**Full-size humanoid robot for research labs**

**Who and why**
- University and company labs study walking, handling and care work in rooms built for people.
- They want a complete electric humanoid with an open frame and five-finger hands. They must be able to reach its joints and wiring for experiments and repair.

**Volume and cost**
- 100 robots a year.
- Factory cost: 60,000 euros or less each.

**Size and mass**
- Stands upright, arms hanging, in our transport case: 1850 high, 700 wide and 400 mm deep inside.
- 70 kg at most.

**What it must do**
- Carry 3 kg in each hand, including short lifts at full stretch.
- Bow to a low shelf with both hands loaded.
- Stand on one leg, and rise from a bent knee on one leg, with that load.
- Walk at 4 km/h on level floors.
- Work for 40 minutes per charge at 550 W mean power.

**Safety**
- A latching stop within reach from behind. No single electrical fault may defeat it, and the computer must keep its log.
- Labs have a hoist. The robot must hang from it safely during set-up.

**Environment**
- Dry rooms, 10 to 35 °C.

**Must fit**
- Our chargers: 46.2 V, battery full.
- Our purchased hand: 540 g, four M3 threads on a 31.5 mm circle.
- Our computer: 110 x 110 x 40 mm, 24 V, 65 W.
- Our depth camera: 90 x 25 x 25 mm.

**Who makes it**
- A small robot builder with its own machine shop.
- Tooling budget: 20,000 euros for the whole robot.
- The tumbler for breaking edges takes parts up to 300 mm.

**Design reasoning**

**What the legs must hold**

I plan with a 60 kg robot and 6 kg in its hands. That is deliberately above my 55 kg design mass, because brackets and screws always add up.

On one leg, the hip roll joint holds the trunk and the other leg out to the side: (38 kg x 0.105 m + 14 kg x 0.21 m) x 9.81 = 68 N m. With thigh and shank of 360 and 340 mm, a knee bent by 60° stands 175 mm off the line from hip to ankle, so it needs 63 kg x 9.81 x 0.175 = 108 N m. Walking at 4 km/h over a 700 mm leg is only 91°/s on average, with a few times that in the swing.

The obvious leg drive is a small motor with a high ratio. My 100 mm drive at 31:1 peaks at 100 N m. That suits hip roll but not the knee. A high ratio also makes the rotor feel heavy at each footfall, since its inertia counts with the ratio squared: 961 times at 31:1, 49 times at 7:1. So hip pitch and knee get a flat drive, 166 mm across, with a 150 mm motor and one planetary stage of 18, 45 and 108 teeth. It gives 34 x 7 x 0.95 = 226 N m, which I rate at 225.

At the knee, that drive would swing far below the hip. A kilogram 360 mm below the hip adds 0.13 kg m² to the leg's inertia; 39 mm below, it adds 0.0015. So the knee drive sits high in the thigh, and a rod works the knee through two equal 42 mm levers. I set the levers so that the travel from -5° to 110° lies evenly about their best angle. At both ends the effective lever is 42 x cos 57.5° = 22.6 mm, and the rod sees 225 / 0.0226 = 10 kN. Its eyes, 2 x 4 x 9 mm at the thinnest, carry 139 MPa on average and more at the holes' edges, so the rod is quenched and tempered steel; fatigue there is still to be worked out. The thigh is two milled shells screwed together round rod and crank.

The ankle follows the same thought. Two 52 mm drives lie across the upper shank, and two rods reach the heel. Together they pitch the foot; against each other they roll it. In pitch they give 2 x 19 x 45 / 55 = 31 N m, which I rate at 30; one drive alone would give half.

**A waist that bows with full hands**

I estimate 101 N m at waist pitch for the full bow with both hands loaded. The 78 mm drive at 51:1 gives 66. A larger drive would thicken the waist. I add a third planetary stage instead, 5 x 5 x 4 = 100:1, in a housing 11.5 mm longer, and get 124 N m.

Pitch and roll drives sit in two crossed rings of one carrier, 88 mm apart. A fork hung on the drive's output alone would be simpler, but it would leave all the tilting to one bearing. Each fork therefore has a second cheek with an idler bearing opposite the drive. That cheek is screwed on last, because a closed fork couldn't slide over pilot and bearing.

**Arms sized by the stretched lift**

The load lies 605 mm from the shoulder: 30 N x 0.605 m, plus a 4.4 kg arm at about 0.3 m, is 31 N m. The 52 mm drive peaks at 30, so the shoulder takes the 64 mm size with 38 N m. The elbow needs about 14 N m and gets 30. Two 36 mm drives in the forearm move the wrist by rods, which keeps them out of the slim joint above the hand. Two more tilt the head in the same way.

**Thirty-two drives for the money**

The cost aim rules out 32 special actuators. I use six sizes. Five share one construction: a crossed roller bearing with tapped rings, a bought gear set, a frameless motor, an end shield, a driver board and a cap, drawn together by long screws. Strain wave gears are the dearest bought sets. I keep them for the ten shoulder, upper arm, elbow and forearm drives; in eight of these they fit 80:1 or 100:1 into a short housing. All others are planetary.

At 100 a year with 20,000 euros for tooling, castings and moulds are out: moulds for the large chest and head shells alone would use up the budget. Most links are milled from aluminium: 7075 for pelvis, legs, waist forks and arm brackets, 6061 for waist carrier, chest core, shoulder seats and most of the neck. Milling asks for corner radii that a cutter can reach and for seats that can be bored in one set-up. Pelvis plate, thighs, shanks and knee rods are too long for the tumbler, so their edges are broken on the mill. Chest cage, head cage and forearm covers are sintered PA12, which allows windows on every side. Round housings are turned. Gears are hobbed or broached steel.

**Power, cables and the stop**

A 460 Wh pack of 11 cells slides into the back of the chest, straight onto a plug on the power board. The computer sits in front. Separate supply and data lines to every drive would make thick bundles at the hips. One four-core cable per limb runs from drive to drive instead, laid from outside and tied on both sides of each moving loop. Each limb has its own fuse: 40 A per leg, 15 A waist, 8 A per arm, 4 A neck.

The stop button has two contacts. Each opens its own electronic switch in the drives' plus line; the computer's supply stays on. I leave out brakes, which would add mass and cost at every joint. The price is that the robot sinks when it is stopped. Two M8 eyes behind the neck take the sling. Sinking or toppling, the robot could crush someone. So while the drives are live, the sling must stay on, short, from a hoist that travels along. An operator must lower it for each bow or bend of the knees, since a hoist that gave way by itself would follow a fall too; the jerk of a caught fall has to be worked out.

**Putting it together**

Drives are built and tested on the bench. Pelvis and hips come first. Each shank is completed with its ankle and foot, then the thigh is closed round the knee. Waist, chest, neck and arms follow. Cables go in before the computer, which covers the power board, and the battery before the cages are closed. For service, the ankle and neck pins have puller threads, and sole plate and rubber come off with six screws.

**Check against the brief**

- Case: met in size, against 1850 x 700 x 400 mm inside. 1650 high and 327 mm deep; 536 mm wide over the elbows, about 550 with the shoulder cable loops. Without power the robot can't stand by itself, so the case must hold it up. A support under the pelvis and a chest strap must do that until the hoist has the weight.
- 70 kg: met on paper, with a design mass of 55 kg and an estimate of up to 60. To be weighed.
- 3 kg per hand: met at shoulder and elbow, for short lifts only. Wrist roll needs about 3.5 of its 4 N m and is to be tested. Missed at one end of wrist pitch with the wrist rolled right over, where about 2 N m is left against 2.6 needed. The pitch rod then acts 14 mm from the pitch axis but 28 mm from the roll axis, so the roll drive gives way first: 4 x 14 / 28 = 2 N m. In mid-travel it has about 5. Wrist roll must get the neck yaw drive's gears, with 10 N m instead of 4; it then needs at most 2.6 x 28 / 14 + 3.5 = 8.7. The pitch drive, with 17.5 mm at its crank, is then good for 4 x 14 / 17.5 = 3.2 N m. The roll drive grows by 5 mm, and the forearm cover with it. The M3 screws of the roll rod are still to be checked for the higher force.
- Loaded bow: 124 N m against an estimated 101, for some seconds only, since the continuous rating is 41. Loaded arms stretched forward ask 2 x 31 = 62 N m more than hanging ones, up to 163 in all, which is too much at full stretch. So I must redo the estimate for the reach to the shelf; if it passes 124, gears or reach must change. To be tested.
- One leg: hip roll 68 of 100 N m and knee 108 of 225, both above the continuous ratings of 36 and 73. Thermistors let the drivers cut back, so holding time is to be tested.
- Walking at 4 km/h: joint speed is ample, a few times 91°/s against the 1150°/s that hip pitch and knee reach unloaded before field weakening; balance is to be tested. The ankle moves the support point only 30 / (66 x 9.81) = 46 mm forward, and a third less at full toe-up, so the robot must step to catch itself. The feet have no force sensors; whether motor currents can stand in for them has to be worked out.
- 40 minutes: 460 / 550 h = 50 minutes by calculation. To be tested.
- Stop: reachable, latching, two channels, log kept. Fault behaviour is to be tested.
- Hoist: to be load-tested. Each eye alone is rated for 140 kg in a straight pull, over twice the robot's mass. A slanting sling lowers that, so eyes, lugs and their screws must first be calculated for its angle.
- Environment: suited to dry rooms only, since boards and plugs are open to splashes. Heat at 35 °C is to be tested.
- Chargers, hand and camera: met, with 11 x 4.2 = 46.2 V, four M3 screws on a 31.5 mm circle and a 32 mm deep shelf for the 25 mm deep camera. The computer fits, but with the network switch it draws up to 69 W of the 72 W that the 24 V supply gives. To be tested.
- Access for experiments and repair: partly met. Most cables lie outside or behind screwed cages, but the thigh must be split to reach the knee rod, and the hand taken off to reach the wrist drives. The forearm cover must be split lengthwise, to come off past the hand.
- 60,000 euros: not costed. Shared drive sizes, few strain wave sets, no moulds and no brakes serve it.
- 20,000 euros for tooling: not costed. Doing without moulds serves it, but it must cover the special broaches for ring gear and rotor hub. Both sums need quotes before release.

One more weak spot: at the rod's full 10 kN, each of the two 6203 knee bearings sees about 5 kN, slightly more than its static rating of about 4.8 kN. Software should limit knee torque near the ends of travel.

For the buyer: travelling sling, case support, wrist gears and split forearm cover aren't in the model that follows yet. All four hold up its release. Is it acceptable to you that the thigh must be split to reach the knee rod?

design.py (build123d, millimetres) builds the pieces and their assembly, and ends with product, the parts list, where each made piece names the folder of its shop programs. Part 1 of 5:

FILE: design.py
"""The robot faces -y and its left is +x. Links are drawn for the left side, about their own joint.
A drive's frame has its mounting face on z = 0, its output toward +z and its dowel on +x."""

import math
from dataclasses import dataclass, replace
from functools import cache

from build123d import *


X, Y, Z = Vector(1, 0, 0), Vector(0, 1, 0), Vector(0, 0, 1)
CUT, KEEP = Mode.SUBTRACT, Mode.INTERSECT
FAR = 400  # a cut that runs right through
SPLAY = (25, 120)  # from the middle of a shell to both ends of the cut for a splayed window


def frame(at, z, x):
    return Location(Plane(origin=at, x_dir=x, z_dir=z))


def polar(radius, angle):
    return radius * math.cos(math.radians(angle)), radius * math.sin(math.radians(angle))


# ---------------------------------------------------------------- axes
LEG_X, ARM_X = 105, 235
HIP_ROLL_Z, HIP_Z, THIGH, SHANK = 902, 752, 360, 340
KNEE_Z = HIP_Z - THIGH
ANKLE_Z = KNEE_Z - SHANK
WAIST_PITCH_Z, WAIST_RISE = 1018, 88
WAIST_ROLL_Z = WAIST_PITCH_Z + WAIST_RISE
SHOULDER_X, SHOULDER_Z, SLANT = 195, 1362, 25
ELBOW_Z, WRIST_Z, WRIST_DROP = 1104, 853, 27
NECK_Z = 1397

# ---------------------------------------------------------------- fits and screws
PLAY, PRESS, BOND = 0.05, 0.02, 0.06  # on diameter: pilots, press fits, bonded seats
LIGHT, SNUG, FIRM, TIGHT = 0.006, 0.01, 0.03, 0.07  # press fits of the rotors' bearings (k5), of larger bearing rings, of the knee rod's pin, and of the knee pin
WIDE_PLAY, RETAINED = 0.15, 0.03  # a pilot over 100 across; a seat in retaining compound that lets go under a puller
END_PLAY, HEXAGON_PLAY = 0.1, 0.08  # at each thrust flange of the wrist; across the flats of a sun's shank, filled by retaining compound
BEDDED = 0.2  # round a drive's dowels in the bought rings, which their registers centre; gap-filling retaining compound sets in it once the ties are tight
CLAMPED, SHIM = 0.05, 0.3  # a bearing's press in a housing that runs warm; the shims that clamp its rings
BUSH_SEAT, BUSH_SIZE, BUSH_PLAY = 0.01, 0.04, 0.05  # over the nominal: the middle of a plain bush's H7 seat, the bush as sold, and its bore once fitted
LEAD_IN, RELIEF = 0.5, 0.4  # chamfer at a seat's mouth; how much thinner a drive is behind the ring that centres it
PITCH = {2: 0.4, 2.5: 0.45, 3: 0.5, 4: 0.7, 5: 0.8, 6: 1, 8: 1.25}
CLEAR = {2: 2.2, 2.5: 2.7, 3: 3.4, 4: 4.5, 5: 5.5, 6: 6.6}
HEAD = {2: 3.8, 2.5: 4.5, 3: 5.5, 4: 7, 5: 8.5, 6: 10}
COUNTERBORE = {2: 4.4, 2.5: 5.2, 3: 6.2, 4: 7.6, 5: 9.5, 6: 11}
KEY = {2: 1.5, 2.5: 2, 3: 2.5, 4: 3, 5: 4, 6: 5}
SCREW_KINDS = {"ISO4762": "Cap", "ISO10642": "Countersunk", "ISO7380": "Button"}  # every screw in metal goes in with medium-strength threadlocker
SUNK_HEAD = 2.24  # ISO 10642 head diameter, in thread diameters
LENGTHS = (4, 5, 6, 8, 10, 12, 14, 16, 18, 20, 22, 25, 30, 35, 40, 45, 50, 55, 60, 65, 70, 75, 80, 90)
DOWEL = {2: 5, 3: 8, 4: 8, 5: 10}  # length by diameter
THIN_NUT = {3: (5.5, 1.5), 5: (8, 2.5)}  # ISO 4035: across flats, height


# ---------------------------------------------------------------- drives
@dataclass(frozen=True)
class Flange:
    """What a link sees of a drive."""

    name: str
    od: float
    lip: float  # thickness of the link's wall in front of the mounting face
    lip_bore: float
    mounts: tuple  # count, thread, circle
    proud: float  # height of the output face
    pilot: float  # how deep the hub sits in the link
    hub: float
    outs: tuple  # count, thread, circle
    dowels: int
    dowel: float

    shoulder = property(lambda s: s.proud - s.pilot)  # where the link's own face lies


@dataclass(frozen=True)
class Drive(Flange):
    """A drive built as a stack: output bearing, reducer, motor, end shield, board and cap, drawn together by tie screws."""

    ties: tuple  # count, thread; on the circle of the mounts
    bearing: float  # width of the output bearing
    teeth: float  # pitch diameter of the reducer's ring
    cup: float  # from the output bearing to the ring's flange
    flange: float
    boss: tuple  # thread of the screws in the reducer's output, and their circle in a flexspline
    motor: tuple  # stator diameter, stack, end winding, air gap diameter, rotor bore
    ball: tuple  # rotor bearings: bore, outside, width
    stub: float  # the end of the rotor's shaft in the reducer, or the sun's own shank in the rotor's shaft
    spindle: float
    board: str
    length: float
    dome: float = 0  # a cap that is narrower than the housing
    extra: float = 0  # a longer gear room, for a third stage or wider teeth
    shank: tuple = ()  # of a sun that is too small for a bore: length of its pilot; its hexagon across flats, and long

    circle = property(lambda s: s.mounts[2])
    shell = property(lambda s: s.od - RELIEF)
    register = property(lambda s: s.shell - 2)
    z_cup = property(lambda s: -s.bearing)
    z_ring = property(lambda s: s.z_cup - s.cup - s.extra)
    z_web = property(lambda s: s.z_ring - s.flange)
    z_room = property(lambda s: s.z_web - s.ball[2] - 1)
    z_stack = property(lambda s: s.z_room - GAP - s.motor[2])
    z_rear = property(lambda s: s.z_stack - s.motor[1])
    z_shield = property(lambda s: s.z_rear - s.motor[2] - GAP - 1)
    z_cap = property(lambda s: s.z_shield - SHIELD)
    z_board = property(lambda s: s.z_cap - BOARD_POST)
    z_end = property(lambda s: -s.length - s.extra)
    z_spindle = property(lambda s: s.z_cup + SPINDLE_SEAT)
    z_tie = property(lambda s: s.z_cap - CAP_FLANGE if s.dome else s.z_end + s.ties[1])
    bore = property(lambda s: s.circle - s.ties[1] - 2)
    cap_bore = property(lambda s: s.dome - 4 if s.dome else s.bore)
    bonded = property(lambda s: s.ties[1] <= 2)  # no reamer is under 2, so the smallest dowels are glued in
    flat = property(lambda s: round(0.42 * s.stub, 1))  # from the axis to the flat that drives the reducer
    boss_t = property(lambda s: round(s.teeth / 7) / 2)
    spigot = property(lambda s: round(s.hub / 4))  # centres the reducer's output on the bearing
    thread_depth = property(lambda s: (s.proud + s.bearing) / 2 - 0.25)


GAP, REGISTER, SHIELD, BOARD_POST, BOARD_BOSS, CAP_WALL, CAP_FLANGE = 0.5, 1.5, 2, 2, 4.8, 1.5, 3
BUS_VOLTS = 46.2
MAGNET, CODE_DISC, SENSOR_GAP = 1.5, 0.5, 2  # thickness of the output's magnet and of the rotor's code disc; from both to the board
DISC_HUB, SPINDLE_SEAT, SPINDLE_WAY = 0.6, 4, 0.6  # wall of a code disc's hub; how far the spindle stands in the output bearing; its room in suns and shafts, on diameter
CUP_WALL, CUP_LENGTH, GUIDES = 0.4, 4, {1.5: (3, 2), 2: (3.5, 3)}  # the cup that joins magnet and spindle; outside and length of the sleeve that guides each spindle
STAGE_PLATE, MESH_GAP = 1, 0.2  # between the stages of a bought planetary set; between its smooth wheels
# driver boards: diameter, thickness, radius of the two screws, radius and size of the way for the motor leads, the window over the socket
BOARDS = {"Wrist driver": (25, 1.2, 10, 9, 3.2, (11, 15)), "Arm driver": (38, 1.2, 16.5, 15.5, 4.2, (13, 20)),
          "Waist driver": (54, 1.6, 24.5, 22.5, 6.2, (18, 20)), "Leg driver": (86, 1.6, 40.5, 33, 9, (20, 29))}
LEAD_HOLES = {"Wrist driver": (0.6, 0.75), "Arm driver": (0.9, 1.05), "Waist driver": (1.4, 1.45), "Leg driver": (3.2, 0)}  # for the three motor leads: size, and radius of their circle if they are one bundle
ENCODERS = {"Wrist driver": (2.5, 5), "Arm driver": (3, 6.5), "Waist driver": (4, 9), "Leg driver": (4, 10.5)}  # diameter of the output's magnet, radius of the code disc's track
# the chain's connector on each board: its kind, its place along x, the socket and the mated plug (each across, along y, high), and the hood that holds the splices
CONNECTORS = {"Wrist driver": ("JST GH, 6 poles of 1 A", 3.6, (4.25, 10.75, 4), (4.15, 8.75, 7.3), (10, 11, 6)),
              "Arm driver": ("Molex CLIK-Mate 2.0, 6 poles of 3 A", 1.6, (6.85, 16, 9), (5.5, 14, 11), (12, 16, 6)),
              "Waist driver": ("Molex Micro-Fit 3.0, 2 x 3 poles of 8.5 A", 1.2, (7.4, 12.65, 9.9), (8.3, 9.85, 17.6), (16, 16, 9)),
              "Leg driver": ("Amass XT60PW, 60 A, for 4 mm2, beside a right-angle Molex Micro-Fit 3.0, 2 x 2 poles of 8.5 A", 20, (8.2, 27, 18), (8, 26, 26), (9.6, 28, 13))}
LEG_SOCKETS = {"XT60 inlet": 5.6, "Micro-Fit": -8.3}  # side by side on the leg driver
SOCKET_WALL, HOOD_LAP = 0.8, 1  # how far the hood comes down over its plug
# right-angle sockets, as Amass, Molex and JST draw them: the rows of holes for their pegs and heavy pins (behind the mouth, from its middle, diameter)
SOCKET_HOLES = {"XT60 inlet": [(16.4, (-3.6, 3.6), 2.7)], "XT60": [(8.1, (-3.6, 3.6), 2.7)], "XT30": [(8, (-2.5, 2.5), 1.9)], "VH": [(13.4, (-2, 2), 1.7)],
                "Micro-Fit": [(4.6, (0,), 3)], "Micro-Fit 2 x 4": [(4.6, (-2.35, 2.35), 3)], "Mini-Fit": [(6.6, (0,), 3), (13.9, (-2.1, 2.1), 1.8), (19.4, (-2.1, 2.1), 1.8)]}

WRIST = Drive("Wrist drive", 36, 2.5, 22, (4, 2, 30), 4.5, 1.5, 20, (4, 2.5, 14), 1, 2,
              (4, 2), 5, 23, 5.5, 3, (2, 0), (25, 8, 1.5, 15, 11), (5, 9, 3), 4, 1.5, "Wrist driver", 42.5)
ARM = Drive("Arm drive", 52, 3, 34, (4, 3, 44), 7, 2, 32, (4, 4, 24), 1, 3,
            (4, 2.5), 8, 35.6, 10, 6, (4, 17), (38, 10, 2, 24, 18), (6, 10, 3), 6, 2, "Arm driver", 55)
SHOULDER = Drive("Shoulder drive", 64, 3, 46, (4, 3, 56), 7, 2, 44, (6, 4, 35), 1, 3,
                 (4, 2.5), 9, 43.2, 12, 6.5, (4, 21), (50, 8, 2.5, 32, 26), (8, 12, 3.5), 8, 2, "Arm driver", 57)
WAIST = Drive("Waist drive", 78, 4, 55, (6, 4, 68), 10, 2, 52, (6, 5, 38), 1, 4,
              (6, 3), 12, 56, 12.5, 3.5, (5, 0), (60, 10, 3, 40, 33), (10, 15, 4), 7, 2, "Waist driver", 70, 61, shank=(5, 6, 8))
HIP = Drive("Hip drive", 100, 5, 66, (6, 4, 91), 9, 2, 62, (6, 5, 50), 1, 4,
            (6, 4), 12, 76, 14, 6, (6, 0), (82, 13, 4, 58, 51), (12, 18, 4), 12, 2, "Waist driver", 80, 82)
LONG_WRIST, LONG_WAIST = replace(WRIST, extra=5), replace(WAIST, extra=11.5, length=62.5)  # neck yaw; waist pitch and roll, whose cap is the idler plate
CAP_VENT, CAP_VENT_Z, CAP_PORT = (16, 9), 7, (4.5, 14)  # in each side of a domed cap; from its end; the round hole beside it, and how far
CAP_SADDLES = {ARM.name: 18.5, SHOULDER.name: 18.5, WAIST.name: 21, HIP.name: 28}  # from the middle of the cap
LINER, SADDLE, SADDLE_RISE, HIGH_RISE = 0.7, (10, 12, 1.5, 4), 3, 5.5  # wall of the grommets; a saddle's foot and the width of its strap; the cable's height over the link

LEG = Flange("Leg drive", 166, 6, 106.05, (8, 5, 120), 11, 3, 68, (6, 6, 48), 3, 5)
LEG_BODY, LEG_LID, LEG_DOME = 38, 5, (100, 84, 12)  # lengths; dome at its foot, at its top, high
LEG_RIBS, LEG_RIB_FOOT, LEG_FLUTE = 16, 5, [(78, -11.5, 4.5), (92, -20), (92, 20), (78, 11.5, 4.5)]
LEG_LID_SCREWS, LEG_VENTS = (8, 3, 158), (12, 12, 79)  # count, size, circle
LEG_SADDLES = (71, 6.5)  # on the lid, behind its slot
PHASE_BAR, PHASE_BAR_Z, PHASE_BAR_STEP = (2.8, 70, 4.2, 6), -38, 10  # 6.2 mm2: diameter, radius of its end in the winding, its bend, its leg through the board; degrees from bar to bar
SOLDER_WINDOW, THERMISTOR_ANGLE = (11, 20), 15  # in the dome, over the bars' ends; from the middle bar to the thermistor's pair
LEG_BEARING, LEG_BEARING_Z, LEG_ROTOR_BEARING, LEG_ROTOR_BEARING_Z = (60, 90, 13), -8, (90, 106, 8), -28
LEG_MOTOR, LEG_STACK_Z = (150, 24, 5, 126, 113), -10
LEG_RING_Z, LEG_RING_FLANGE, LEG_RING_SCREWS = -9, (108, 4), (12, 4, 100)
LEG_HUB_WEB, LEG_HUB_BOSS, LEG_HUB_POCKETS, LEG_BOARD_Z = (-32, -35.5), (22, 17), (6, 22, 62), -42.4  # the boss, and its collar in the code disc
LEG_HUB_NOSE = 20  # carries the spline forward, to the level of the rotor's bearing
MODULE, SUN, PLANET, RING, PLANETS, BACKLASH = 0.7, 18, 45, 108, 3, 0.06  # 1 + 108 / 18 = 7 to 1
CARRIER_R = MODULE * (SUN + PLANET) / 2
PLANET_Z, PLANET_W, PLANET_PIN, NEEDLES, CARRIER_PLATE = -12, 14, (10, 28), (10, 14, 12), 3
PLANET_BORE, CARRIER_RECESS, CARRIER_PLATE_BORE = NEEDLES[1] - 0.025, (26, 14), 22
CARRIER_POST, CARRIER_RIM = (28.3, 4, 5), 9  # between the planets: radius, from the middle to screw and dowel, round each; the plate round a planet's pin
SUN_OVERHANG, SUN_SPLINE, SPLINE_BORE, SUN_BORE = 0.25, 13.4, 11.2, 3  # the sun's teeth run on into the hub with shortened tips
SUN_END = LEG_BOARD_Z + SENSOR_GAP + CUP_LENGTH + GAP  # its steel stays 3 mm clear of the output's magnet
LEG_SPINDLE, LEG_SPINDLE_Z = 2, -4.9  # diameter; the floor of its seat in the carrier

# ---------------------------------------------------------------- pelvis and waist
PELVIS_Y, PELVIS_T = 51, 12
PELVIS_OUTLINE = [(LEG_X, 0, 53), (68, 56, -13), (46, 47, 8), (-46, 47, 8), (-68, 56, -13), (-LEG_X, 0, 53), (0, -86, -60)]
PELVIS_SADDLES = {"left pelvis saddle": (29, 22), "right pelvis saddle": (-29, 22), "sensor saddle": (0, 36)}  # on the plate's back
PELVIS_WINDOW = [(33, -22, 3.2), (54, -1, 3.2), (33, 16, 5)]
HIP_ROLL_FRAME = frame((LEG_X, PELVIS_Y + HIP.lip, 0), -Y, Z)
WAIST_YAW_Z = 955
SEAT_R, SEAT_DEPTH, SEAT_EARS, SEAT_EAR_Y = 42.5, 34, 54, 34
SEAT_SCREWS = [frame((x, SEAT_EAR_Y, z), -Y, X) for x in (-47.5, 47.5) for z in (-7, -23)]
SEAT_DOWELS = [frame((x, PELVIS_Y, -15), -Y, X) for x in (-36, 36)]
IMU, IMU_SCREW_X, IMU_Z = (36, 30, 12), 13, 8

FORK_BASE, FORK_BASE_T, FORK_CHEEK, FORK_CHEEK_T = 46, 9, 41.5, 7.5  # axis to base; middle to cheek
FORK_HALF, FORK_TOP, CHEST_FORK_HALF, CHEST_FORK_TOP = 34, 29, 40, 37
IDLER_TOP, IDLER_HALF, IDLER_BEARING, IDLER_BORE = 21, 30, (25, 32, 4), 21  # bearing 6705
FORK_FRAME = frame((WAIST.shoulder - FORK_CHEEK, 0, 0), -X, -Z)
IDLER_SCREWS = [frame((FORK_CHEEK + FORK_CHEEK_T, y, -FORK_BASE - FORK_BASE_T / 2), X, Y) for y in (-22, 0, 22)]
IDLER_DOWELS = [frame((FORK_CHEEK, y, -FORK_BASE - FORK_BASE_T / 2), X, Y) for y in (-11, 11)]
CHEST_FORK = Rot(0, 0, 90) * Rot(180, 0, 0)  # the chest's fork is the waist's, upside down with its cheek in front
CARRIER_HALF, CARRIER_RING, CARRIER_WINDOW = 37.5, 42, (36, 54, 8)
IDLER_WALL, IDLER_SADDLES, CHEEK_SADDLE = 2.7, (32, 150, 13), (-30, -15)  # beside the plug, clear of the cheek's swing: radius, angle, rise; on the pitch cheek: z, heading
CARRIER_SADDLE = 28  # on the rings, beside the windows: from the middle

# ---------------------------------------------------------------- hip
HIP_YAW_Z = 866
HIP_YAW_FRAME = frame((0, 0, HIP_YAW_Z - HIP_ROLL_Z), -Z, Y)
CRADLE_R, CRADLE_BACK, CRADLE_FLANGE, CRADLE_GRIP = 42.5, 49, 38, 3
CRADLE_SIDE = [(-50, -50), (60, -50), (60, 40), (38, 40), (38, 14, 12), (-10, -8, 30), (-32, -30, 20), (-50, -30)]
HIP_PITCH_FRAME = frame((38, 0, 0), -X, Y)
BRACKET_TOP = HIP_YAW_Z - WAIST.shoulder - HIP_Z
BRACKET_T, BRACKET_DISC, BRACKET_X, BRACKET_RING, BRACKET_GUSSET_Y, BRACKET_RELIEF = 9, 40, 31, 89, 30, 96
BRACKET_FRONT = [(-45, BRACKET_TOP), (-45, 94), (10, 78, 30), (26, 45, 40), (BRACKET_X, -10), (BRACKET_X, -95), (45, -95), (45, 55, 20), (55, 76, 10), (55, 86, 6), (42, BRACKET_TOP, 3)]
BRACKET_RIM_HOLES = [Rot(0, 0, angle) * frame((0, -BRACKET_DISC, BRACKET_TOP - BRACKET_T / 2), -Y, X) for angle in (-60, -30, 0)]

# ---------------------------------------------------------------- thigh and knee
KNEE_DRIVE_Z, THIGH_TOP, KNEE_R = -39, 86, 35
THIGH_SIDE = [(0, KNEE_DRIVE_Z, THIGH_TOP), (0, -THIGH, KNEE_R), (433, -295, -400)]
THIGH_WINDOW = [(16, -168, 24), (11, -284, 9)]
THIGH_ROOM = [(0, KNEE_DRIVE_Z, THIGH_TOP - 4), (-22, -290, 20), (16, -168, -28)]
THIGH_INNER, THIGH_OUTER, THIGH_EDGE, THIGH_FLOOR, THIGH_HUB = 23, 21, 4, 3, 76
KNEE_HALF, KNEE_FLARE, KNEE_GAP, KNEE_ROOM = 30, (-285, -320), 13, 55
KNEE_SLOT, KNEE_SLOT_SIDE = 5.5, [(-80, -230), (-80, -400), (-14, -400), (-14, -230, 8)]
KNEE_BRIDGE = (-53, -302, 7, 11)  # across the slot, in front of the rod: y, z, diameter, and the half width of its ears
THIGH_BOSSES, THIGH_BOSS = [(-70, -72), (70, -72), (-61, -135)], 7
THIGH_SCREWS = [*THIGH_BOSSES, (50, -136), (19, -299)]
THIGH_DOWELS, THIGH_SADDLE = [(40, -146), (4, -298)], (9, -5)  # the saddle: from the seam, and its angle on the hollow of the back
KNEE_CRANK, KNEE_CRANK_ANGLE, KNEE_CRANK_T, KNEE_CRANK_END, KNEE_CRANK_HOLE = 42, 127.5, 10, 14, 30
KNEE_LEVER = polar(KNEE_CRANK, KNEE_CRANK_ANGLE)
KNEE_DRIVE_FRAME = frame((-THIGH_INNER, 0, KNEE_DRIVE_Z), X, (0, *KNEE_LEVER))
KNEE_ROD, KNEE_ROD_T, KNEE_ROD_W, KNEE_ROD_EYE = THIGH + KNEE_DRIVE_Z, 9, 11, 4  # the eye's wall
CRANK_BUSH, KNEE_BUSH = (16, 18), (10, 12)
KNEE_PIN, KNEE_COLLAR, KNEE_BEARING = 51, 21, (17, 40, 12)  # size 6203
CRANK_PIN_FILLET, CRANK_WASHER = 0.5, (6.4, 18, 1.6)  # ISO 7093 M6

# ---------------------------------------------------------------- shank, ankle and foot
ANKLE_DRIVE_Z, SHANK_HALF, TONGUE = (-74, -134), 28, 12.5
SHANK_SIDE = [(*KNEE_LEVER, 11), (0, ANKLE_DRIVE_Z[1], 30), (0, -SHANK, 14), (0, ANKLE_DRIVE_Z[1], 30), (0, ANKLE_DRIVE_Z[0], 30), (0, 0, 27)]
SHANK_FRONT = [(SHANK_HALF, 60), (SHANK_HALF, -168, 20), (16.5, -192, 30), (16.5, -276, 60), (22, -298, 30), (22, -360)]
SHANK_ROOF = [(-50, 60), (-50, -43), (14, -43, 30), (50, -84), (50, 60)]
SHANK_POCKET, SHANK_WEB, SHANK_EDGE = [(0, -188, 20), (0, -284, 13)], 5, 2.5
CLEVIS, CLEVIS_FLOOR = 10, 11
ANKLE_ARCH = [(17.5, 7.5, 4.2), (17.5, 34, 15)]  # wider than the fork, so that the foot rolls at full pitch
ANKLE_GAP, FOOT_GAP, ANKLE_CROSS, ANKLE_BUSH = 14, 16, (8, 8), (8, 10, 7.5, 15, 1)  # pins and bushes
ANKLE_PIN, PULLER, KNOCK_OUT = 18, {5: (3, 6), 8: (5, 8)}, 6.5  # the short pins, which stop on the long one; a cross pin's thread and its depth; a punch's way through the heel
ANKLE_FRAMES = [frame((way * (SHANK_HALF - ARM.lip), 0, z), way * X, (0, *polar(1, 7))) for way, z in zip((-1, 1), ANKLE_DRIVE_Z)]
ANKLE_CRANK, ANKLE_CRANK_T, HEEL_LEVER, HEEL_LUG = 55, 8.5, 45, 12.5
CRANK_STEP, CRANK_STEP_AT = 1.5, 20  # an ankle crank's arm stands off to pass the thigh when the knee is bent: how far, and from where
CALF_SADDLE = (-8, -102, 245)  # on the shank's back, between the cranks' ways: x, z, the cable's heading
SOLE_T, SOLE_PLATE, FOOT_TOP, FOOT_EDGE, FOOT_CHANNEL = 3, 2, -30, 5, 29
FOOT_UNDER = SOLE_T + SOLE_PLATE - ANKLE_Z
SOLE_SCREWS, SOLE_WELL = [(way * x, y) for x, y in ((34, -122), (30, -16), (20, 56)) for way in (-1, 1)], 7
FOOT_PLAN = [(18, 44, 25), (-18, 44, 25), (-339, -10, -300), (-5, -118, 40), (-10, -150, 30), (10, -150, 30), (5, -118, 40), (339, -10, -300)]
FOOT_SIDE = [(80, FOOT_UNDER), (80, -18), (-2, -18, 20), (-30, FOOT_TOP + 1, 30), (-100, FOOT_TOP + 1, 250), (-190, -41), (-190, FOOT_UNDER)]
FOOT_LUG, FOOT_LUG_T, HEEL_END = 12, 9, 7
FOOT_POCKETS = [(-146, 68, 44, 5), (-97, 76, 46, 13), (-45, 68, 50, 14), (17, 68, 58, 13)]  # y, width, length, depth
# rod ends by thread: ball, its necks, its length, eye diameter, eye width, centre to end of shank, depth of the rod in it; the rod's bar
ROD_END = {3: (9, 4.4, 10, 12, 3, 14, 5, 4), 5: (14, 7.6, 18, 19, 5, 25, 9, 6)}

# ---------------------------------------------------------------- chest
CORE_Z = WAIST_ROLL_Z + FORK_BASE + FORK_BASE_T
CORE_TOP, CORE_HALF, CORE_WEB, CORE_SIDE = 177, 37, 6, 60
SHOULDER_REACH, SEAT_LENGTH, SEAT_TUBE, SEAT_FLANGE = 72, 52, 70, (70, 74, 6)  # roll axis to the pitch drive's face
SEAT_BAND = (68, 12)  # the seat's outer end: diameter, length
SHOULDER_AXIS = Location((SHOULDER_X, 0, SHOULDER_Z), (0, -SLANT, 0))
SHOULDER_PITCH_FRAME = frame((-SHOULDER_REACH, 0, 0), X, Y)
SHOULDER_SEAT_SCREWS = [Pos(x, y, SEAT_FLANGE[2] - SEAT_LENGTH) for x in (-31, 31) for y in (-26, 26)]
CORE_POCKET, CORE_ROOF = [(38, 12, 7), (57, 36, 7), (57, 169, 7)], 162  # the rear pocket ends lower, under the lifting eyes
CORE_PLUG_WAY = 26  # behind each shoulder drive
CORE_FEET = [Pos(x, y, 0) for x in (-28, 28) for y in (-28, 28)]
CORE_DOWELS = [Pos(x, 0, 0) for x in (-28, 28)]
CORE_WINDOWS = [(0, 152, 52, 18), (0, 64, 56, 20), (-63.5, 144.5, 25, 29), (63.5, 144.5, 25, 29)]  # cable ways: x, z, width, height
CORE_NOTCH, CORE_NECK_WAY, CORE_WEB_WAYS = (60, 76), (14, 26, -18), (44, 30, 12)  # cable ways in the side walls (height, z), in the top, and at each side of the web (x, z, size)
EYE, EYE_AT, EYE_WELL = (8, 13, 20, 6, 36, 20), (44, 64), 44  # DIN 580: thread, its length, collar, its height, ring outside and inside; width of the well for both in the back cage
EYE_LUG, EYE_LUG_SCREW_X = (27, 38, CORE_TOP - CORE_ROOF), 9  # carries an eye behind the neck's drives
GUARD, GUARD_T, GUARD_SCREW_X = [(52, 169, 3), (45, 207, 4)], 2, 44  # right half of the plate in front of the neck's drives
GUARD_SLOTS = [[(-19, 198, 3.5), (19, 198, 3.5)], [(16, 188.7, 1.3), (-16, 188.7, 1.3), (0, 208, 24)]]
CORE_SADDLES, CORE_RISE = {"leg saddle": (3, 38, -55), "waist saddle": (-19, 38, -75)}, 9  # on the side walls: y, z, the cable's heading
CORE_FLANK, FLANK_SADDLE = 30, (-18, -30)  # height of the slanted walls; on the left one: y, the cable's heading
COMPUTER, COMPUTER_AT, COMPUTER_SCREWS = (110, 110, 40), (0, -26, 111), (84, 84)
# the standard plugs, by nose and body (each width, thickness, corner, length), and the ports in the computer's underside (plug, x, from its back)
PORT_PLUGS = {"Supply plug": ("locking barrel plug 5.5 x 2.5, 5 A", (5.5, 5.5, 2.75, 9.5), (9, 9, 4.5, 22)), "USB plug": ("USB 3 plug, type A", (12, 4.5, 0.3, 9), (16, 8, 2, 22)),
              "Network plug": ("RJ45 plug with boot", (11.7, 8, 0.3, 12), (14, 12, 3, 20))}
PORTS = {"computer supply": ("Supply plug", -28, 12), "computer network": ("Network plug", 28, 12), "camera port": ("USB plug", -28, 29), "sensor port": ("USB plug", 28, 29)}
BATTERY, BATTERY_AT, BATTERY_SCREWS, BATTERY_WELL = (110, 122, 106), (0, CORE_WEB / 2, 99), (66, 112), 32  # 1.42 l, 323 Wh/l; the screws pass above and below the cells
BATTERY_PLUG, BATTERY_PINS, BATTERY_PLUG_WAY = (21, 10.3, 21), (11, 4.8), (24, 15)  # XT90: width, thickness, length; pitch and hole of its pins; its window in the web, in the middle of the pack
BATTERY_KEY, BATTERY_SHROUD, BATTERY_CONTACT = 3, (1, 12), 4.5  # XT90: the cut corners at its minus; wall and depth of its shroud; its two contacts
RESISTOR, RESISTOR_AT, RESISTOR_SCREW_X = (64, 20, 12), (0, CORE_WEB / 2, 24), 26
POWER_BOARD, POWER_BOARD_AT = (104, 66, 1.6), (0, -7, 108)
POWER_BOARD_SCREWS = [(way * x, y) for x, y in ((47, 28), (47, 2), (16, -9)) for way in (-1, 1)]  # the innermost bear the battery's push on its plug
# The power board's outlets, as the drivers' connectors. No plug fits an outlet of another kind, and no contact takes a core over 0.75 mm2 but the XT60's: the waist's fan out in its hood.
OUTLET_KINDS = {"Leg outlet": ("Amass XT60PW, 60 A, for 4 mm2, beside a right-angle Molex Micro-Fit 3.0, 2 x 1 poles", (8.2, 24, 10), (8, 23, 26), (10, 26, 11)),
                "Waist outlet": ("Molex Micro-Fit 3.0, right angle, 2 x 4 poles of 8.5 A", (7.4, 15.65, 9.9), (7.2, 12.85, 17.6), (9, 16, 11)),
                "Arm outlet": ("Molex Mini-Fit Jr., right angle, 2 x 2 poles of 9 A", (10, 9.6, 12.8), (9.6, 9.6, 24), ()),
                "Neck outlet": ("Molex Micro-Fit 3.0, right angle, 2 x 2 poles of 8.5 A", (7.4, 9.65, 9.9), (7.2, 6.85, 17.6), ()),
                "Panel outlet": ("Molex Micro-Fit 3.0, right angle, 2 x 3 poles of 8.5 A", (7.4, 12.65, 9.9), (7.2, 9.85, 17.6), ()),
                "Brake outlet": ("Amass XT30PW, 2 poles of 15 A", (5.2, 10.2, 6), (5.2, 10.2, 18), ()),
                "Computer outlet": ("JST VH, right angle, 2 poles of 10 A", (8.5, 7.9, 11), (8.3, 7.9, 16), ())}
# kind, the way that the mouth looks, its place along that edge, and its sockets from that place
OUTLETS = {"left leg": ("Leg outlet", 0, -17, {"XT60": 4.2, "Micro-Fit": -8.3}), "right leg": ("Leg outlet", 180, 17, {"XT60": -4.2, "Micro-Fit": 8.3}),
           "left arm": ("Arm outlet", 90, -24, {"Mini-Fit": 0}), "neck": ("Neck outlet", 90, 0, {"Micro-Fit": 0}), "right arm": ("Arm outlet", 90, 24, {"Mini-Fit": 0}),
           "waist": ("Waist outlet", 270, -27, {"Micro-Fit 2 x 4": 0}), "brake": ("Brake outlet", 270, -10, {"XT30": 0}),
           "computer": ("Computer outlet", 270, 10, {"VH": 0}), "panel": ("Panel outlet", 270, 27, {"Micro-Fit": 0})}
DATA_SOCKETS, SOCKET_HEIGHT = {"data": (0, 14.5), "switch": (14, 14.5)}, 4  # upright JST GH, 12 and 2 poles; from the board to their cables
SWITCH, SWITCH_AT, SWITCH_SCREW_X, SWITCH_PORT_X = (70, 30, 16), (0, -CORE_WEB / 2, 34), 29, -8
# cage, from the core's foot: z, half width, front, half width of the front, half depth of the side, back, half width of the back
CAGE_ROWS = [(-23, 63, 61, 40, 28, 63, 42), (34, 82, 84, 34, 28, 115, 62), (84, 110, 100, 40, 28, 115, 62), (107, 122, 102, 50, 28, 115, 64),
             (151, 112, 102, 60, 28, 115, 64), (189, 91, 84, 48, 28, 109, 58), (217, 70, 60, 38, 26, 74, 40), (240, 37, 30, 22, 14, 38, 24)]
CAGE_WALL, CAGE_CORNER, CAGE_SEAM, CAGE_DEPTH = 3.5, 14, 0.2, 120
CAGE_FOCUS = 110  # the side windows are splayed, from this far beyond the seam
CAGE_CABLE = 13  # notch behind each shoulder
CAGE_NECK, CAGE_WAIST = [(46, 250), (32, 227, 5)], [(41, -7, 10), (41, -20, 3), (90, -20), (90, -35)]  # right halves of the notches
CAGE_BREAST = [[(37, 210, 8), (57, 148, 20), (35, 89, 6)], [(29, 75, 4), (11, 35, 9)]]  # right halves of the middle windows
CAGE_WINDOWS = [[(78, 180, 3), (90, 151, 6), (66, 114, 3), (70, 151, 20)], [(42, 39, 4), (69, 10, 6), (58, -13, 5), (36, 5, 8)], [(56, 211, 2), (76, 192, 2), (64, 183, 3)]]
CAGE_FRONT_RIB, CAGE_BACK_RIB = [(109, 141, 2), (95, 107, 20), (65, 33, 3), (50, 51, 4), (61, 99, 15)], [(94, 112, 3), (68, 50, 3), (58, 58, 3), (62, 100, 6)]
CAGE_BACK_WINDOWS = [[(40, 178, 8), (48, 150, 10), (40, 126, 6)], [(42, 112, 6), (30, 62, 8)]]
CAGE_POSTS, CAGE_POST = [(x * way, z) for way in (-1, 1) for x, z in ((63, 163), (22, 6))], 9.5
PANEL_AT, PANEL = (0, 116, 26), (80, 32, 14)  # width, height, corner
# on the panel: x, hole, head, its height, depth behind the panel's face
CONTROLS = {"Stop button": (0, 16, 30, 27, 34), "Power button": (24, 12, 14, 3, 18), "Charging socket": (-24, 12, 15, 6, 14)}

# ---------------------------------------------------------------- neck and head
NECK_DRIVE_FRAME = frame((23.5, 6, -38), -X, (0, *polar(1, 10)))
NECK_BRACKET, NECK_BRACKET_SCREW_Y, NECK_PLATE = (13, 52, 42), 22, 4
NECK_FLOOR = NECK_DRIVE_FRAME.position.Z + NECK_BRACKET[2] / 2
NECK_GAP, NECK_LUG_GAP, NECK_CROSS, NECK_BUSH, NECK_LUG = 13, 9, (5, 5), (5, 7, 5, 11, 1), (7, 5)
NECK_LEVER, NECK_LEVER_HALF, NECK_LEVER_END, NECK_PIN = (24, 14), 6, 4.5, 16
NECK_TOP, NECK_HALF, NECK_BORE, NECK_FLUTE = 71, 16, 21, (12, 34, 38)
NECK_FRONT = [(20, -7), (20, 5, 6), (27, 13, 3), (24, 24, 20), (24, 48, 30), (29.5, 62, 8), (27, NECK_TOP, 2)]
SMALL_CRANK, SMALL_CRANK_T = 18, 4
HEAD_Z = 1476
POST_D, POST_TOP, POST_WINDOW, POST_PLUG = 41, 74, (24, 44, 38), 10
POST_SADDLE = (8, 22)  # height, and angle from the back
# head, from its drive: z, half width, front, back
HEAD_ROWS = [(-13, 27, 64, 22), (0, 38, 77, 40), (24, 50, 87, 58), (59, 60, 94, 74), (99, 63, 96, 82), (132, 61, 88, 78), (150, 55, 68, 68), (164, 46, 40, 56), (174, 35, 2, 40)]
HEAD_WALL, HEAD_FULLNESS = 5, 2.7
HEAD_FACE = [(25, -6, 5), (38, 18, 40), (46, 62, 60), (48, 112, 20), (42, 133, 12)]
HEAD_LAND = 1.5  # the wall ends this blunt under the chin
HEAD_FOCUS = 15  # the face's opening is splayed, from this far behind the neck
HEAD_BACK_WINDOWS = [[(34, -20), (42, 76, 5)], [(43, 90, 5), (38, 124, 18)], [(31, 146, 4), (31, 157, 4)]]
HEAD_JAW = [(-34, -30), (-30, 4, 10), (10, 46, 30), (100, 60), (100, -30)]
HEAD_SIDE_WINDOWS = [[(-26, 40, 6), (4, 68, 8), (-2, 122, 12), (-30, 122, 8)], [(18, 74, 6), (42, 80, 6), (42, 122, 10), (12, 122, 8)]]
HEAD_CROWN, HEAD_SHELF, HEAD_BEAM = (58, 92, -10), (-68, 32, 88, 7), 38  # crown opening; shelf y, depth, z, thickness; width of the beam behind it
CAMERA, CAMERA_Y, CAMERA_SCREW_X = (90, 25, 25), -68, 30

# ---------------------------------------------------------------- arm
HOUSING_R, HOUSING_HALF, HOUSING_FLANGE, HOUSING_SLOT, HOUSING_FLOOR = 36, 30, 34, (-43, 9, 38), 8
HOUSING_RECESS = [(-56, -27, 4.5), (-24, -29, 4.5), (-37, 0, 40), (-24, 29, 4.5), (-56, 27, 4.5)]
SHOULDER_ROLL_FRAME = frame((0, SHOULDER.lip - HOUSING_HALF, 0), -Y, X)
UPPER_ARM_Z, ARM_PLATE, ARM_FOOT_R = 1297, 7, 21
UPPER_ARM_FRAME = frame((ARM_X - SHOULDER_X, 0, UPPER_ARM_Z - SHOULDER_Z), Z, Y)
SHOULDER_PLATE = [(0, 0, 33), (7.5, -52, -11.5), (19, -60, 0), (61, -60, 0), (51, -45, 10), (68, 0, -34)]
SLEEVE_D, SLEEVE_COLLAR, SLEEVE_LENGTH, SLEEVE_COLLARS, PLUG = 56, 60, 125, (12, 11), 10
SLEEVE_ROWS, SLEEVE_HOLES, SLEEVE_HEX, SLEEVE_HEX_R = (-51, -75, -99), 6, 21, 3.5
ARM_SADDLES = (-22, -26, -37)  # along the shoulder's seat, the upper arm and the forearm (beyond the folded elbow's nip), from the drive's face
WRIST_SADDLE, PALM_SADDLE = (-15, 8), (2, -34.9, -27, 20)  # on the front of the wrist's fork: x, z; on the thumb's edge of the palm: x, y, z, slope
ELBOW_FRAME = frame((21, 0, 0), X, Z)
STEM_TOP, STEM_HALF, ELBOW_RING = UPPER_ARM_Z - SLEEVE_LENGTH - ELBOW_Z, 9, 29
STEM_FLARE = [(11, STEM_TOP - 2, 6.5), (20, STEM_TOP - 2), (20, STEM_TOP)]  # the cutter's radius under the plug
STEM_FRONT = [*((-x, *rest) for x, *rest in STEM_FLARE[::-1]), (-11, 24, 10), (5, -8, 30), (6, -32), (24, -32), (24, 28, 3), (11, 36, 8), *STEM_FLARE]
FOREARM_Z, FOREARM_SLEEVE, FOREARM_SCREWS, ELBOW_PLATE_R = 1061, 67, 45, 20  # the screws' angle from the front
FOREARM_WAY, FOREARM_WAY_Z = 7, -62  # open notch for the cable, in the sleeve's back
FRAME_POCKET, FRAME_WAY, FRAME_WAYS = 21, 9, (90, -75)  # round the yaw drive's plug; width and angles of the open slots that its cables are laid in
FOREARM_FRAME = frame((0, 0, FOREARM_Z - ELBOW_Z), Z, X)
FRAME_TOP, FRAME_BACK, FRAME_HALF = FOREARM_Z - FOREARM_SLEEVE - WRIST_Z, 13, 10
FRAME_FRONT = [(-21, FRAME_TOP), (-21, -7, 6), (7, -7, 6.9), (7, 7, 6.9), (-14, 7, 4.5), (-14, 50, 8), (21, 50, 12), (21, FRAME_TOP)]
WRIST_SLOT = (5, 14, -9.5)  # its roof under the tongue, its roof over the pin, and the step between them
# pitch, roll; the pitch crank rests 12 degrees low, since roll lifts its rod
WRIST_FRAMES = [frame((0, FRAME_BACK - WRIST.lip, z), Y, (u, 0, v)) for z, (u, v) in ((113, polar(1, 192)), (73, polar(1, 0)))]
WRIST_GAP, WRIST_BUSH, WRIST_LINK_HALF, WRIST_LEVER_T = 5.5, (4, 5.5, 4, 9.5, 0.75), 8, 13
MOUNT_R, MOUNT_ANCHOR, MOUNT_BASE, MOUNT_CHEEK, MOUNT_SCREWS = 20, 18.5, (-14, -9), (7, 7), (4, 3, 31.5)
COVER_FRONT = [(-32, FRAME_TOP), (-32, 68, 4), (-23.5, 63, 3), (-23.5, 25), (27, 25, 14), (27, FRAME_TOP)]
COVER_Y, COVER_WALL, COVER_CORNER, COVER_SCREW_AT, COVER_SLOT = (-42, 33), 2, 9, (-6.5, 93), (10, 90, 21)
COVER_OPENING, COVER_LAND = (51, 3, 1.5, 4.5), 8.5  # in the underside: its length, corner and middle; how high its outer edge is cut back, so that the wall ends blunt
# hand, from its flange: z, back, palm side, half width
PALM_ROWS = [(0, 14, -14, 20), (-14, 14, -13, 29), (-40, 15, -12, 39), (-62, 13, -11, 42), (-80, 10, -9, 41)]
KNUCKLES, KNUCKLE_X, KNUCKLE_Z = (-31.5, -10.5, 10.5, 31.5), 1, -88
FINGER_ROWS, FINGER_HALF, FINGER_PIN = [(0, 0, 7.5), (1.5, -34, 6), (3.5, -73, 4)], 8.7, 3  # x, z, radius of knuckle, middle joint and tip
FINGER_SLOT, FINGER_LINK = 2.9, (5.5, 40, 1, 2)  # half width; the link's levers, their angle, its half width, its pins
THUMB_ROOT, THUMB_KNUCKLE, THUMB_TIP, THUMB_R = (-21, -30, -13), (-30, -67, -40), (-48, -105, -79), (10, 9.5, 7.5)


# ================================================================ sketches and features
def outline(corners):
    """A face through corners (u, v); a third number is the corner's radius, or its chamfer if negative."""
    points = [Vector(*c[:2]) for c in corners]
    if sum(a.cross(b).Z for a, b in zip(points, points[1:] + points[:1])) < 0:
        return outline(corners[::-1])
    turns = []
    for k, corner in enumerate(corners):
        here, size = points[k], corner[2] if len(corner) > 2 else 0
        back, on = (points[k - 1] - here).normalized(), (points[(k + 1) % len(points)] - here).normalized()
        half = math.radians(back.get_angle(on)) / 2
        leg = size / math.tan(half) if size > 0 else -size
        middle = here + (back + on).normalized() * (size / math.sin(half) - size) if size > 0 else None
        turns.append((here + back * leg, middle, here + on * leg))
    return closed(turns)


def belt(wheels):
    """A face round circles (u, v, radius), anticlockwise; a negative radius is a hollow in the outline."""
    headings = [math.degrees(math.atan2(b[1] - a[1], b[0] - a[0]) + math.asin((a[2] - b[2]) / math.dist(a[:2], b[:2]))) for a, b in zip(wheels, wheels[1:] + wheels[:1])]
    turns = []
    for k, (u, v, radius) in enumerate(wheels):
        sweep = (headings[k] - headings[k - 1]) % 360 - 360 * (radius < 0)
        turns.append([Vector(u, v) + Vector(*polar(radius, headings[k - 1] + sweep * share - 90)) for share in (0, 0.5, 1)])
    return closed(turns)


def closed(turns):
    """Straight lines from turn to turn; a turn is (start, middle of its arc or None, end)."""
    edges = []
    for (start, middle, end), following in zip(turns, turns[1:] + turns[:1]):
        if (end - start).length > 1e-6:
            edges.append(Edge.make_line(start, end) if middle is None else Edge.make_three_point_arc(start, middle, end))
        if (following[0] - end).length > 1e-6:
            edges.append(Edge.make_line(end, following[0]))
    return Face(Wire(edges))


def both(half):
    """The corners of a symmetric outline, from those of its right half."""
    return [*half, *((-c[0], *c[1:]) for c in half[::-1])]


def disc(d, u=0, v=0):
    return Pos(u, v) * Face(Wire.make_circle(d / 2))


def pad(width, height, radius=0, u=0, v=0):
    return outline([(u + i * width / 2, v + k * height / 2, radius) for i, k in ((-1, -1), (1, -1), (1, 1), (-1, 1))])


def lug(radius, foot):
    """An upright lug with a round top about the origin."""
    return outline([(-radius, foot), (radius, foot), (radius, radius, radius), (-radius, radius, radius)])


def hexagon(flats, radius=0):
    return outline([(*polar(flats / math.sqrt(3), 60 * k), radius) for k in range(6)])


def softened(face, radius):
    """The face with each sharp corner rounded."""
    face = face.faces()[0]
    ends = [(e @ t, e % t) for e in face.edges() for t in (0, 1)]
    sharp = [v for v in face.vertices() if (ways := [way for at, way in ends if (at - Vector(v)).length < 1e-4])[0].cross(ways[-1]).length > 0.05]
    return face.fillet_2d(radius, sharp)


def pocket(face, radius):
    """As much of the face as a cutter of this radius reaches."""
    return Face(face.wire().offset_2d(-radius).offset_2d(radius))


def involute(teeth, tip, root, thin):
    """A spur gear's outline with a tooth on +x, thinned by the backlash."""
    pitch, angle = MODULE * teeth / 2, math.radians(20)
    base = pitch * math.cos(angle)

    def flank(radius, middle, side):
        roll = math.acos(min(base / radius, 1))
        half = (math.pi * MODULE / 2 - thin) / (2 * pitch) + math.tan(angle) - angle - math.tan(roll) + roll
        return Vector(*polar(radius, middle + side * math.degrees(half)))

    radii = (pitch - root, pitch, pitch + tip)
    return closed([[flank(r, 360 * k / teeth, side) for r in radii[::-side]] for k in range(teeth) for side in (-1, 1)])


def across(side_view, x0, x1, mode=Mode.ADD):
    extrude(Plane.YZ.offset(x0) * side_view, x1 - x0, dir=X, mode=mode)


def through(front_view, y0, y1, mode=Mode.ADD):
    extrude(Plane.XZ.offset(-y0) * front_view, y1 - y0, dir=Y, mode=mode)


def upward(plan, z0, z1, mode=Mode.ADD, place=Location()):
    extrude(place * Pos(0, 0, z0) * plan, z1 - z0, dir=Plane(place).z_dir, mode=mode)


def turned(profile, mode=Mode.ADD, places=(Location(),)):
    """Revolves corners (diameter, z) about the z axis of each place."""
    solid = Solid.revolve(Plane.XZ * outline([(c[0] / 2, *c[1:]) for c in profile]), 360, Axis.Z)
    add([place * solid for place in places], mode=mode)


def circle_of(count, circle, place=Location(), start=0.5):
    """Places on a bolt circle; the first lies half a step from +x."""
    return [place * Pos(*polar(circle / 2, 360 * (k + start) / count)) for k in range(count)]


def grid_of(spacing, place):
    return [place * Pos(i * spacing[0] / 2, k * spacing[1] / 2) for i in (-1, 1) for k in (-1, 1)]


def sunk(places, depth):
    return [place * Pos(0, 0, -depth) for place in places]


def facing(places):
    return [place * Rot(180, 0, 0) for place in places]


def holes(places, d, depth):
    """Holes that run along -z of each place."""
    turned([(0, 0), (d, 0), (d, -depth), (0, -depth)], CUT, places)


def bored(places, d, depth):
    """Seats with a lead-in."""
    turned([(0, 0), (d + 2 * LEAD_IN, 0), (d, -LEAD_IN), (d, -depth), (0, -depth)], CUT, places)


def countersunk(places, m, depth):
    turned([(0, 0), (SUNK_HEAD * m, 0), (CLEAR[m], (CLEAR[m] - SUNK_HEAD * m) / 2), (CLEAR[m], -depth), (0, -depth)], CUT, places)


def counterbored(places, m, depth, above):
    """Clearance holes under heads that bear on each place, with their counterbores above."""
    turned([(0, above), (COUNTERBORE[m], above), (COUNTERBORE[m], 0), (CLEAR[m], 0), (CLEAR[m], -depth), (0, -depth)], CUT, places)


def tapped(places, m, depth):
    """Blind threads, with the core hole drilled on past the tap."""
    core, end = round(m - PITCH[m], 1 + (m < 3)), -depth - 2 * PITCH[m]
    turned([(0, 0), (m, 0), (m, -depth), (core, -depth), (core, end), (0, end)], CUT, places)


def mount_places(size, place, lip=0):
    return circle_of(size.mounts[0], size.mounts[2], place * Pos(0, 0, lip or size.lip))


def out_places(size, place, grip):
    return circle_of(size.outs[0], size.outs[2], place * Pos(0, 0, size.proud + grip))


def dowel_places(size, place):
    return circle_of(size.dowels, size.outs[2], place * Pos(0, 0, size.proud), 0)


def drive_seat(size, place, depth, lip=0):
    """The bore that centres a drive, and the wall that it is screwed to."""
    lip = lip or size.lip
    if depth:
        bored([place * Pos(0, 0, -depth) * Rot(180, 0, 0)], size.od + PLAY, depth)
    holes([place * Pos(0, 0, lip)], size.lip_bore, lip)
    countersunk(mount_places(size, place, lip), size.mounts[1], lip)

def output_seat(size, place, grip, heads="countersunk", above=0):
    """The pilot recess, dowel holes and screw holes of a link on a drive's output; grip is the wall under the heads."""
    bored(facing([place * Pos(0, 0, size.shoulder)]), size.hub + PLAY, size.pilot)
    bored(facing(dowel_places(size, place)), size.dowel + PRESS, grip + above)
    if heads == "countersunk":
        countersunk(out_places(size, place, grip), size.outs[1], grip)
    elif above:
        counterbored(out_places(size, place, grip), size.outs[1], grip, above)
    else:
        holes(out_places(size, place, grip), CLEAR[size.outs[1]], grip)


def radial(d, z, count=4, start=0):
    """Places round a tube, facing outward."""
    return [Rot(0, 0, start + 360 * k / count) * frame((d / 2, 0, z), X, Z) for k in range(count)]


def splayed(skin, corners, way, focus):
    """The cutter for a window in a wall that slopes away. Its corners (x, z, radius) lie on the skin, toward way along y; its sides run toward an upright line, focus beyond the middle, and so leave no knife edge."""
    depths = [max(way * at.Y for at, _ in skin.find_intersection_points(Axis((x, 0, z), Y))) for x, z, _ in corners]
    sections = [Plane.XZ.offset(-way * end) * outline([(x * (end + focus) / (depth + focus), z, r) for (x, z, r), depth in zip(corners, depths)]) for end in SPLAY]
    return Solid.make_loft([section.outer_wire() for section in sections], ruled=True)


def rim_edges(part, normal, least=0.8):
    """The outline of the faces that look along normal."""
    edges = [e for f in part.faces() if f.normal_at().dot(normal) > least for e in f.outer_wire().edges()]
    return [e for e in edges if sum(e.is_same(other) for other in edges) == 1]


def mirrored(shape):
    with BuildPart() as other:
        add(shape)
        mirror(about=Plane.YZ, mode=Mode.REPLACE)
    return other.part


# ================================================================ pelvis and waist
def make_pelvis_plate():
    back = PELVIS_Y + PELVIS_T
    seat = Pos(0, 0, WAIST_YAW_Z - HIP_ROLL_Z)
    with BuildPart() as plate:
        through(belt(PELVIS_OUTLINE), PELVIS_Y, back)
        for way in (-1, 1):
            through(outline([(way * x, z, r) for x, z, r in PELVIS_WINDOW]), PELVIS_Y, back, CUT)
            drive_seat(HIP, Pos((way - 1) * LEG_X, 0, 0) * HIP_ROLL_FRAME, PELVIS_T - HIP.lip)
        holes(sunk([seat * p for p in SEAT_SCREWS], PELVIS_Y - SEAT_EAR_Y), 5, PELVIS_T)
        holes([seat * p for p in SEAT_DOWELS], 4 - PRESS, PELVIS_T)
        holes([frame((x, back, IMU_Z), Y, X) for x in (-IMU_SCREW_X, IMU_SCREW_X)], 3, PELVIS_T)
    return plate.part


def make_waist_seat():
    with BuildPart() as seat:
        ears = pad(2 * SEAT_EARS, PELVIS_Y - SEAT_EAR_Y, 0, 0, (PELVIS_Y + SEAT_EAR_Y) / 2)
        upward(softened(disc(2 * SEAT_R) + ears, 4.5), -SEAT_DEPTH, WAIST.lip)
        drive_seat(WAIST, Rot(0, 0, 90), SEAT_DEPTH)
        counterbored(sunk(SEAT_SCREWS, 6), 5, PELVIS_Y - SEAT_EAR_Y - 6, 6)
        holes(facing(SEAT_DOWELS), 4 + PRESS, 8)
    return seat.part


def fork(half, top):
    """Base and driven cheek of a fork about the x axis; the idler cheek is screwed to the base's end."""
    foot, outside = -FORK_BASE - FORK_BASE_T, -FORK_CHEEK - FORK_CHEEK_T
    across(belt([(0, 0, top), (-half, -FORK_BASE + 6, 0), (-half, foot, 0), (half, foot, 0), (half, -FORK_BASE + 6, 0)]), outside, -FORK_CHEEK)
    across(pad(2 * half, FORK_BASE_T, 0, 0, foot + FORK_BASE_T / 2), -FORK_CHEEK, FORK_CHEEK)
    output_seat(WAIST, FORK_FRAME, FORK_CHEEK_T - WAIST.pilot)
    tapped(sunk(IDLER_SCREWS, FORK_CHEEK_T), 4, 10)
    bored(IDLER_DOWELS, 4 - PRESS, 7)


def make_waist_fork():
    with BuildPart() as waist:
        fork(FORK_HALF, FORK_TOP)
        output_seat(WAIST, frame((0, 0, WAIST_YAW_Z - WAIST_PITCH_Z), Z, Y), FORK_BASE_T - WAIST.pilot)
    return waist.part


def make_chest_fork():
    with BuildPart() as chest:
        fork(CHEST_FORK_HALF, CHEST_FORK_TOP)
        countersunk([Pos(0, 0, -FORK_BASE) * p for p in CORE_FEET], 5, FORK_BASE_T)
        holes([Rot(0, 0, 90) * Pos(0, 0, -FORK_BASE) * p for p in CORE_DOWELS], 4 + PRESS, FORK_BASE_T)
    return chest.part


def make_idler_cheek():
    foot, outside = -FORK_BASE - FORK_BASE_T - 0.5, FORK_CHEEK + FORK_CHEEK_T
    with BuildPart() as cheek:
        across(belt([(0, 0, IDLER_TOP), (3 - IDLER_HALF, foot + 3, 3), (IDLER_HALF - 3, foot + 3, 3)]), FORK_CHEEK, outside)
        bored([frame((FORK_CHEEK, 0, 0), -X, Y)], IDLER_BEARING[1] + RETAINED, IDLER_BEARING[2] + 1)
        holes([frame((outside, 0, 0), X, Y)], IDLER_BEARING[1] - 2, FORK_CHEEK_T)
        countersunk(IDLER_SCREWS, 4, FORK_CHEEK_T)
        bored(facing(IDLER_DOWELS), 4 + PRESS, FORK_CHEEK_T)
    return cheek.part


def make_idler_plate():
    """The cap of a drive in the waist carrier, in that drive's frame. The carrier's bore centres it, and the plug goes in through its stub."""
    size, (bore, _, width) = LONG_WAIST, IDLER_BEARING
    shoulder, floor, room = FORK_FRAME.position.X - FORK_CHEEK - 1, size.z_end + IDLER_WALL, size.cap_bore + RELIEF
    ties, m = facing(tie_places(size, size.z_tie)), size.ties[1]
    with BuildPart() as plate:
        turned([(room, size.z_cap, -0.3), (size.od, size.z_cap, -LEAD_IN), (size.od, size.z_end, -LEAD_IN), (bore + 2, size.z_end), (bore + 2, shoulder), (bore + SNUG, shoulder),
                (bore + SNUG, shoulder - width - 1, -LEAD_IN), (IDLER_BORE, shoulder - width - 1, -LEAD_IN), (IDLER_BORE, floor), (room, floor)])
        counterbored(ties, m, CAP_FLANGE, size.z_tie - size.z_end)
        holes(ties[::3], COUNTERBORE[m], CAP_FLANGE)  # over the heads of the two ties that hold the stack on the bench
    return plate.part


def make_waist_carrier():
    """Two crossed rings, for the waist's pitch drive below and its roll drive above."""
    column = [(0, 0, CARRIER_RING), (CARRIER_HALF + 60, WAIST_RISE / 2, -60), (CARRIER_HALF, 140, 0), (-CARRIER_HALF, 140, 0), (-CARRIER_HALF - 60, WAIST_RISE / 2, -60)]
    roll = Pos(0, 0, WAIST_RISE) * CHEST_FORK
    with BuildPart() as carrier:
        across(belt(column), -FAR, FAR)
        through(Pos(0, WAIST_RISE) * Rot(0, 0, 180) * belt(column), -FAR, FAR, KEEP)
        for place in (FORK_FRAME, roll * FORK_FRAME):
            drive_seat(WAIST, place, 2 * CARRIER_HALF - WAIST.lip)
        through(pad(*CARRIER_WINDOW, 0, 7), -FAR, FAR, CUT)
        across(pad(*CARRIER_WINDOW, 0, WAIST_RISE - 7), -FAR, FAR, CUT)
    return carrier.part


# ================================================================ leg
def make_hip_cradle():
    """An angle on the hip roll output that carries the upright hip yaw drive."""
    floor = HIP_YAW_FRAME.position.Z - WAIST.lip
    with BuildPart() as cradle:
        upward(belt([(0, 0, CRADLE_R), (CRADLE_FLANGE - 4, CRADLE_BACK - 4, 4), (4 - CRADLE_FLANGE, CRADLE_BACK - 4, 4)]), floor, FAR)
        across(outline(CRADLE_SIDE), -FAR, FAR, KEEP)
        through(belt([(0, 0, CRADLE_FLANGE), (-CRADLE_R - 14, floor - 5, 0), (CRADLE_R + 14, floor - 5, 0)]), -FAR, FAR, KEEP)
        drive_seat(WAIST, HIP_YAW_FRAME, 80)
        output_seat(HIP, Pos(-LEG_X, 0, 0) * HIP_ROLL_FRAME, CRADLE_GRIP, "cap", 30)
    return cradle.part


def make_left_hip_bracket():
    under, lip = BRACKET_TOP - BRACKET_T, HIP_PITCH_FRAME.position.X - BRACKET_X
    with BuildPart() as bracket:
        upward(outline([(-BRACKET_DISC, -BRACKET_DISC, BRACKET_DISC), (BRACKET_X, -BRACKET_DISC), (BRACKET_X, BRACKET_DISC), (-BRACKET_DISC, BRACKET_DISC, BRACKET_DISC)]), LEG.lip_bore / 2 + 14, BRACKET_TOP)
        across(outline([(-FAR, under), (-FAR, 0), (BRACKET_GUSSET_Y, 0), (BRACKET_GUSSET_Y, under, 8.5)]), -FAR, BRACKET_X, CUT)  # the thigh swings up in front of the gusset
        across(belt([(0, 0, BRACKET_RING), (BRACKET_DISC, BRACKET_TOP - 4, 4), (-BRACKET_DISC, BRACKET_TOP - 4, 4)]), BRACKET_X, 60)
        through(outline(BRACKET_FRONT), -FAR, FAR, KEEP)
        across(disc(LEG.od + 1), HIP_PITCH_FRAME.position.X, FAR, CUT)
        upward(pad(FAR, FAR, 0, 0, FAR / 2) - disc(2 * PELVIS_Y - 2), BRACKET_RELIEF, BRACKET_TOP, CUT)  # swings under the pelvis plate
        drive_seat(LEG, HIP_PITCH_FRAME, 0, lip)
        output_seat(WAIST, Pos(0, 0, HIP_ROLL_Z - HIP_Z) * HIP_YAW_FRAME, BRACKET_T - WAIST.pilot, "cap")
        tapped(BRACKET_RIM_HOLES, 3, 5)
    return bracket.part


def make_right_hip_bracket():
    return mirrored(make_left_hip_bracket())


def thigh_half(part, way, width, floor):
    """What both halves share, from the seam on x = 0 toward way: the beam, its room, the knee's fork and the rod's slot."""
    across(belt(THIGH_SIDE), 0, way * KNEE_HALF)
    flare = [(0, 60), (width, 60), (width, KNEE_FLARE[0], 60), (KNEE_HALF, KNEE_FLARE[1], 40), (KNEE_HALF, -FAR), (0, -FAR)]
    through(outline([(way * c[0], *c[1:]) for c in flare]), -FAR, FAR, KEEP)
    fillet(rim_edges(part, way * X), THIGH_EDGE)
    bridge_y, bridge_z, bridge, ears = KNEE_BRIDGE
    across(softened(belt(THIGH_SIDE) + belt([(bridge_y, bridge_z, bridge / 2), (bridge_y + 20, bridge_z, 14)]), 6), 0, way * ears)
    across(belt(THIGH_WINDOW), -FAR, FAR, CUT)
    room = belt(THIGH_ROOM) - [belt([(y, z, THIGH_BOSS), (1.4 * y, z, THIGH_BOSS)]) for y, z in THIGH_BOSSES]
    across(pocket(room, 5.5), 0, way * (width - floor), CUT)
    across(disc(2 * KNEE_ROOM, 0, -THIGH), 0, way * KNEE_GAP, CUT)
    across(outline(KNEE_SLOT_SIDE) - disc(bridge, bridge_y, bridge_z), 0, way * KNEE_SLOT, CUT)
    knee = frame((way * KNEE_GAP, 0, -THIGH), -way * X, Y)
    bored([knee], KNEE_BEARING[1] + RETAINED, KNEE_BEARING[2] + GAP)
    holes([knee], KNEE_BEARING[1] - 7, KNEE_HALF)
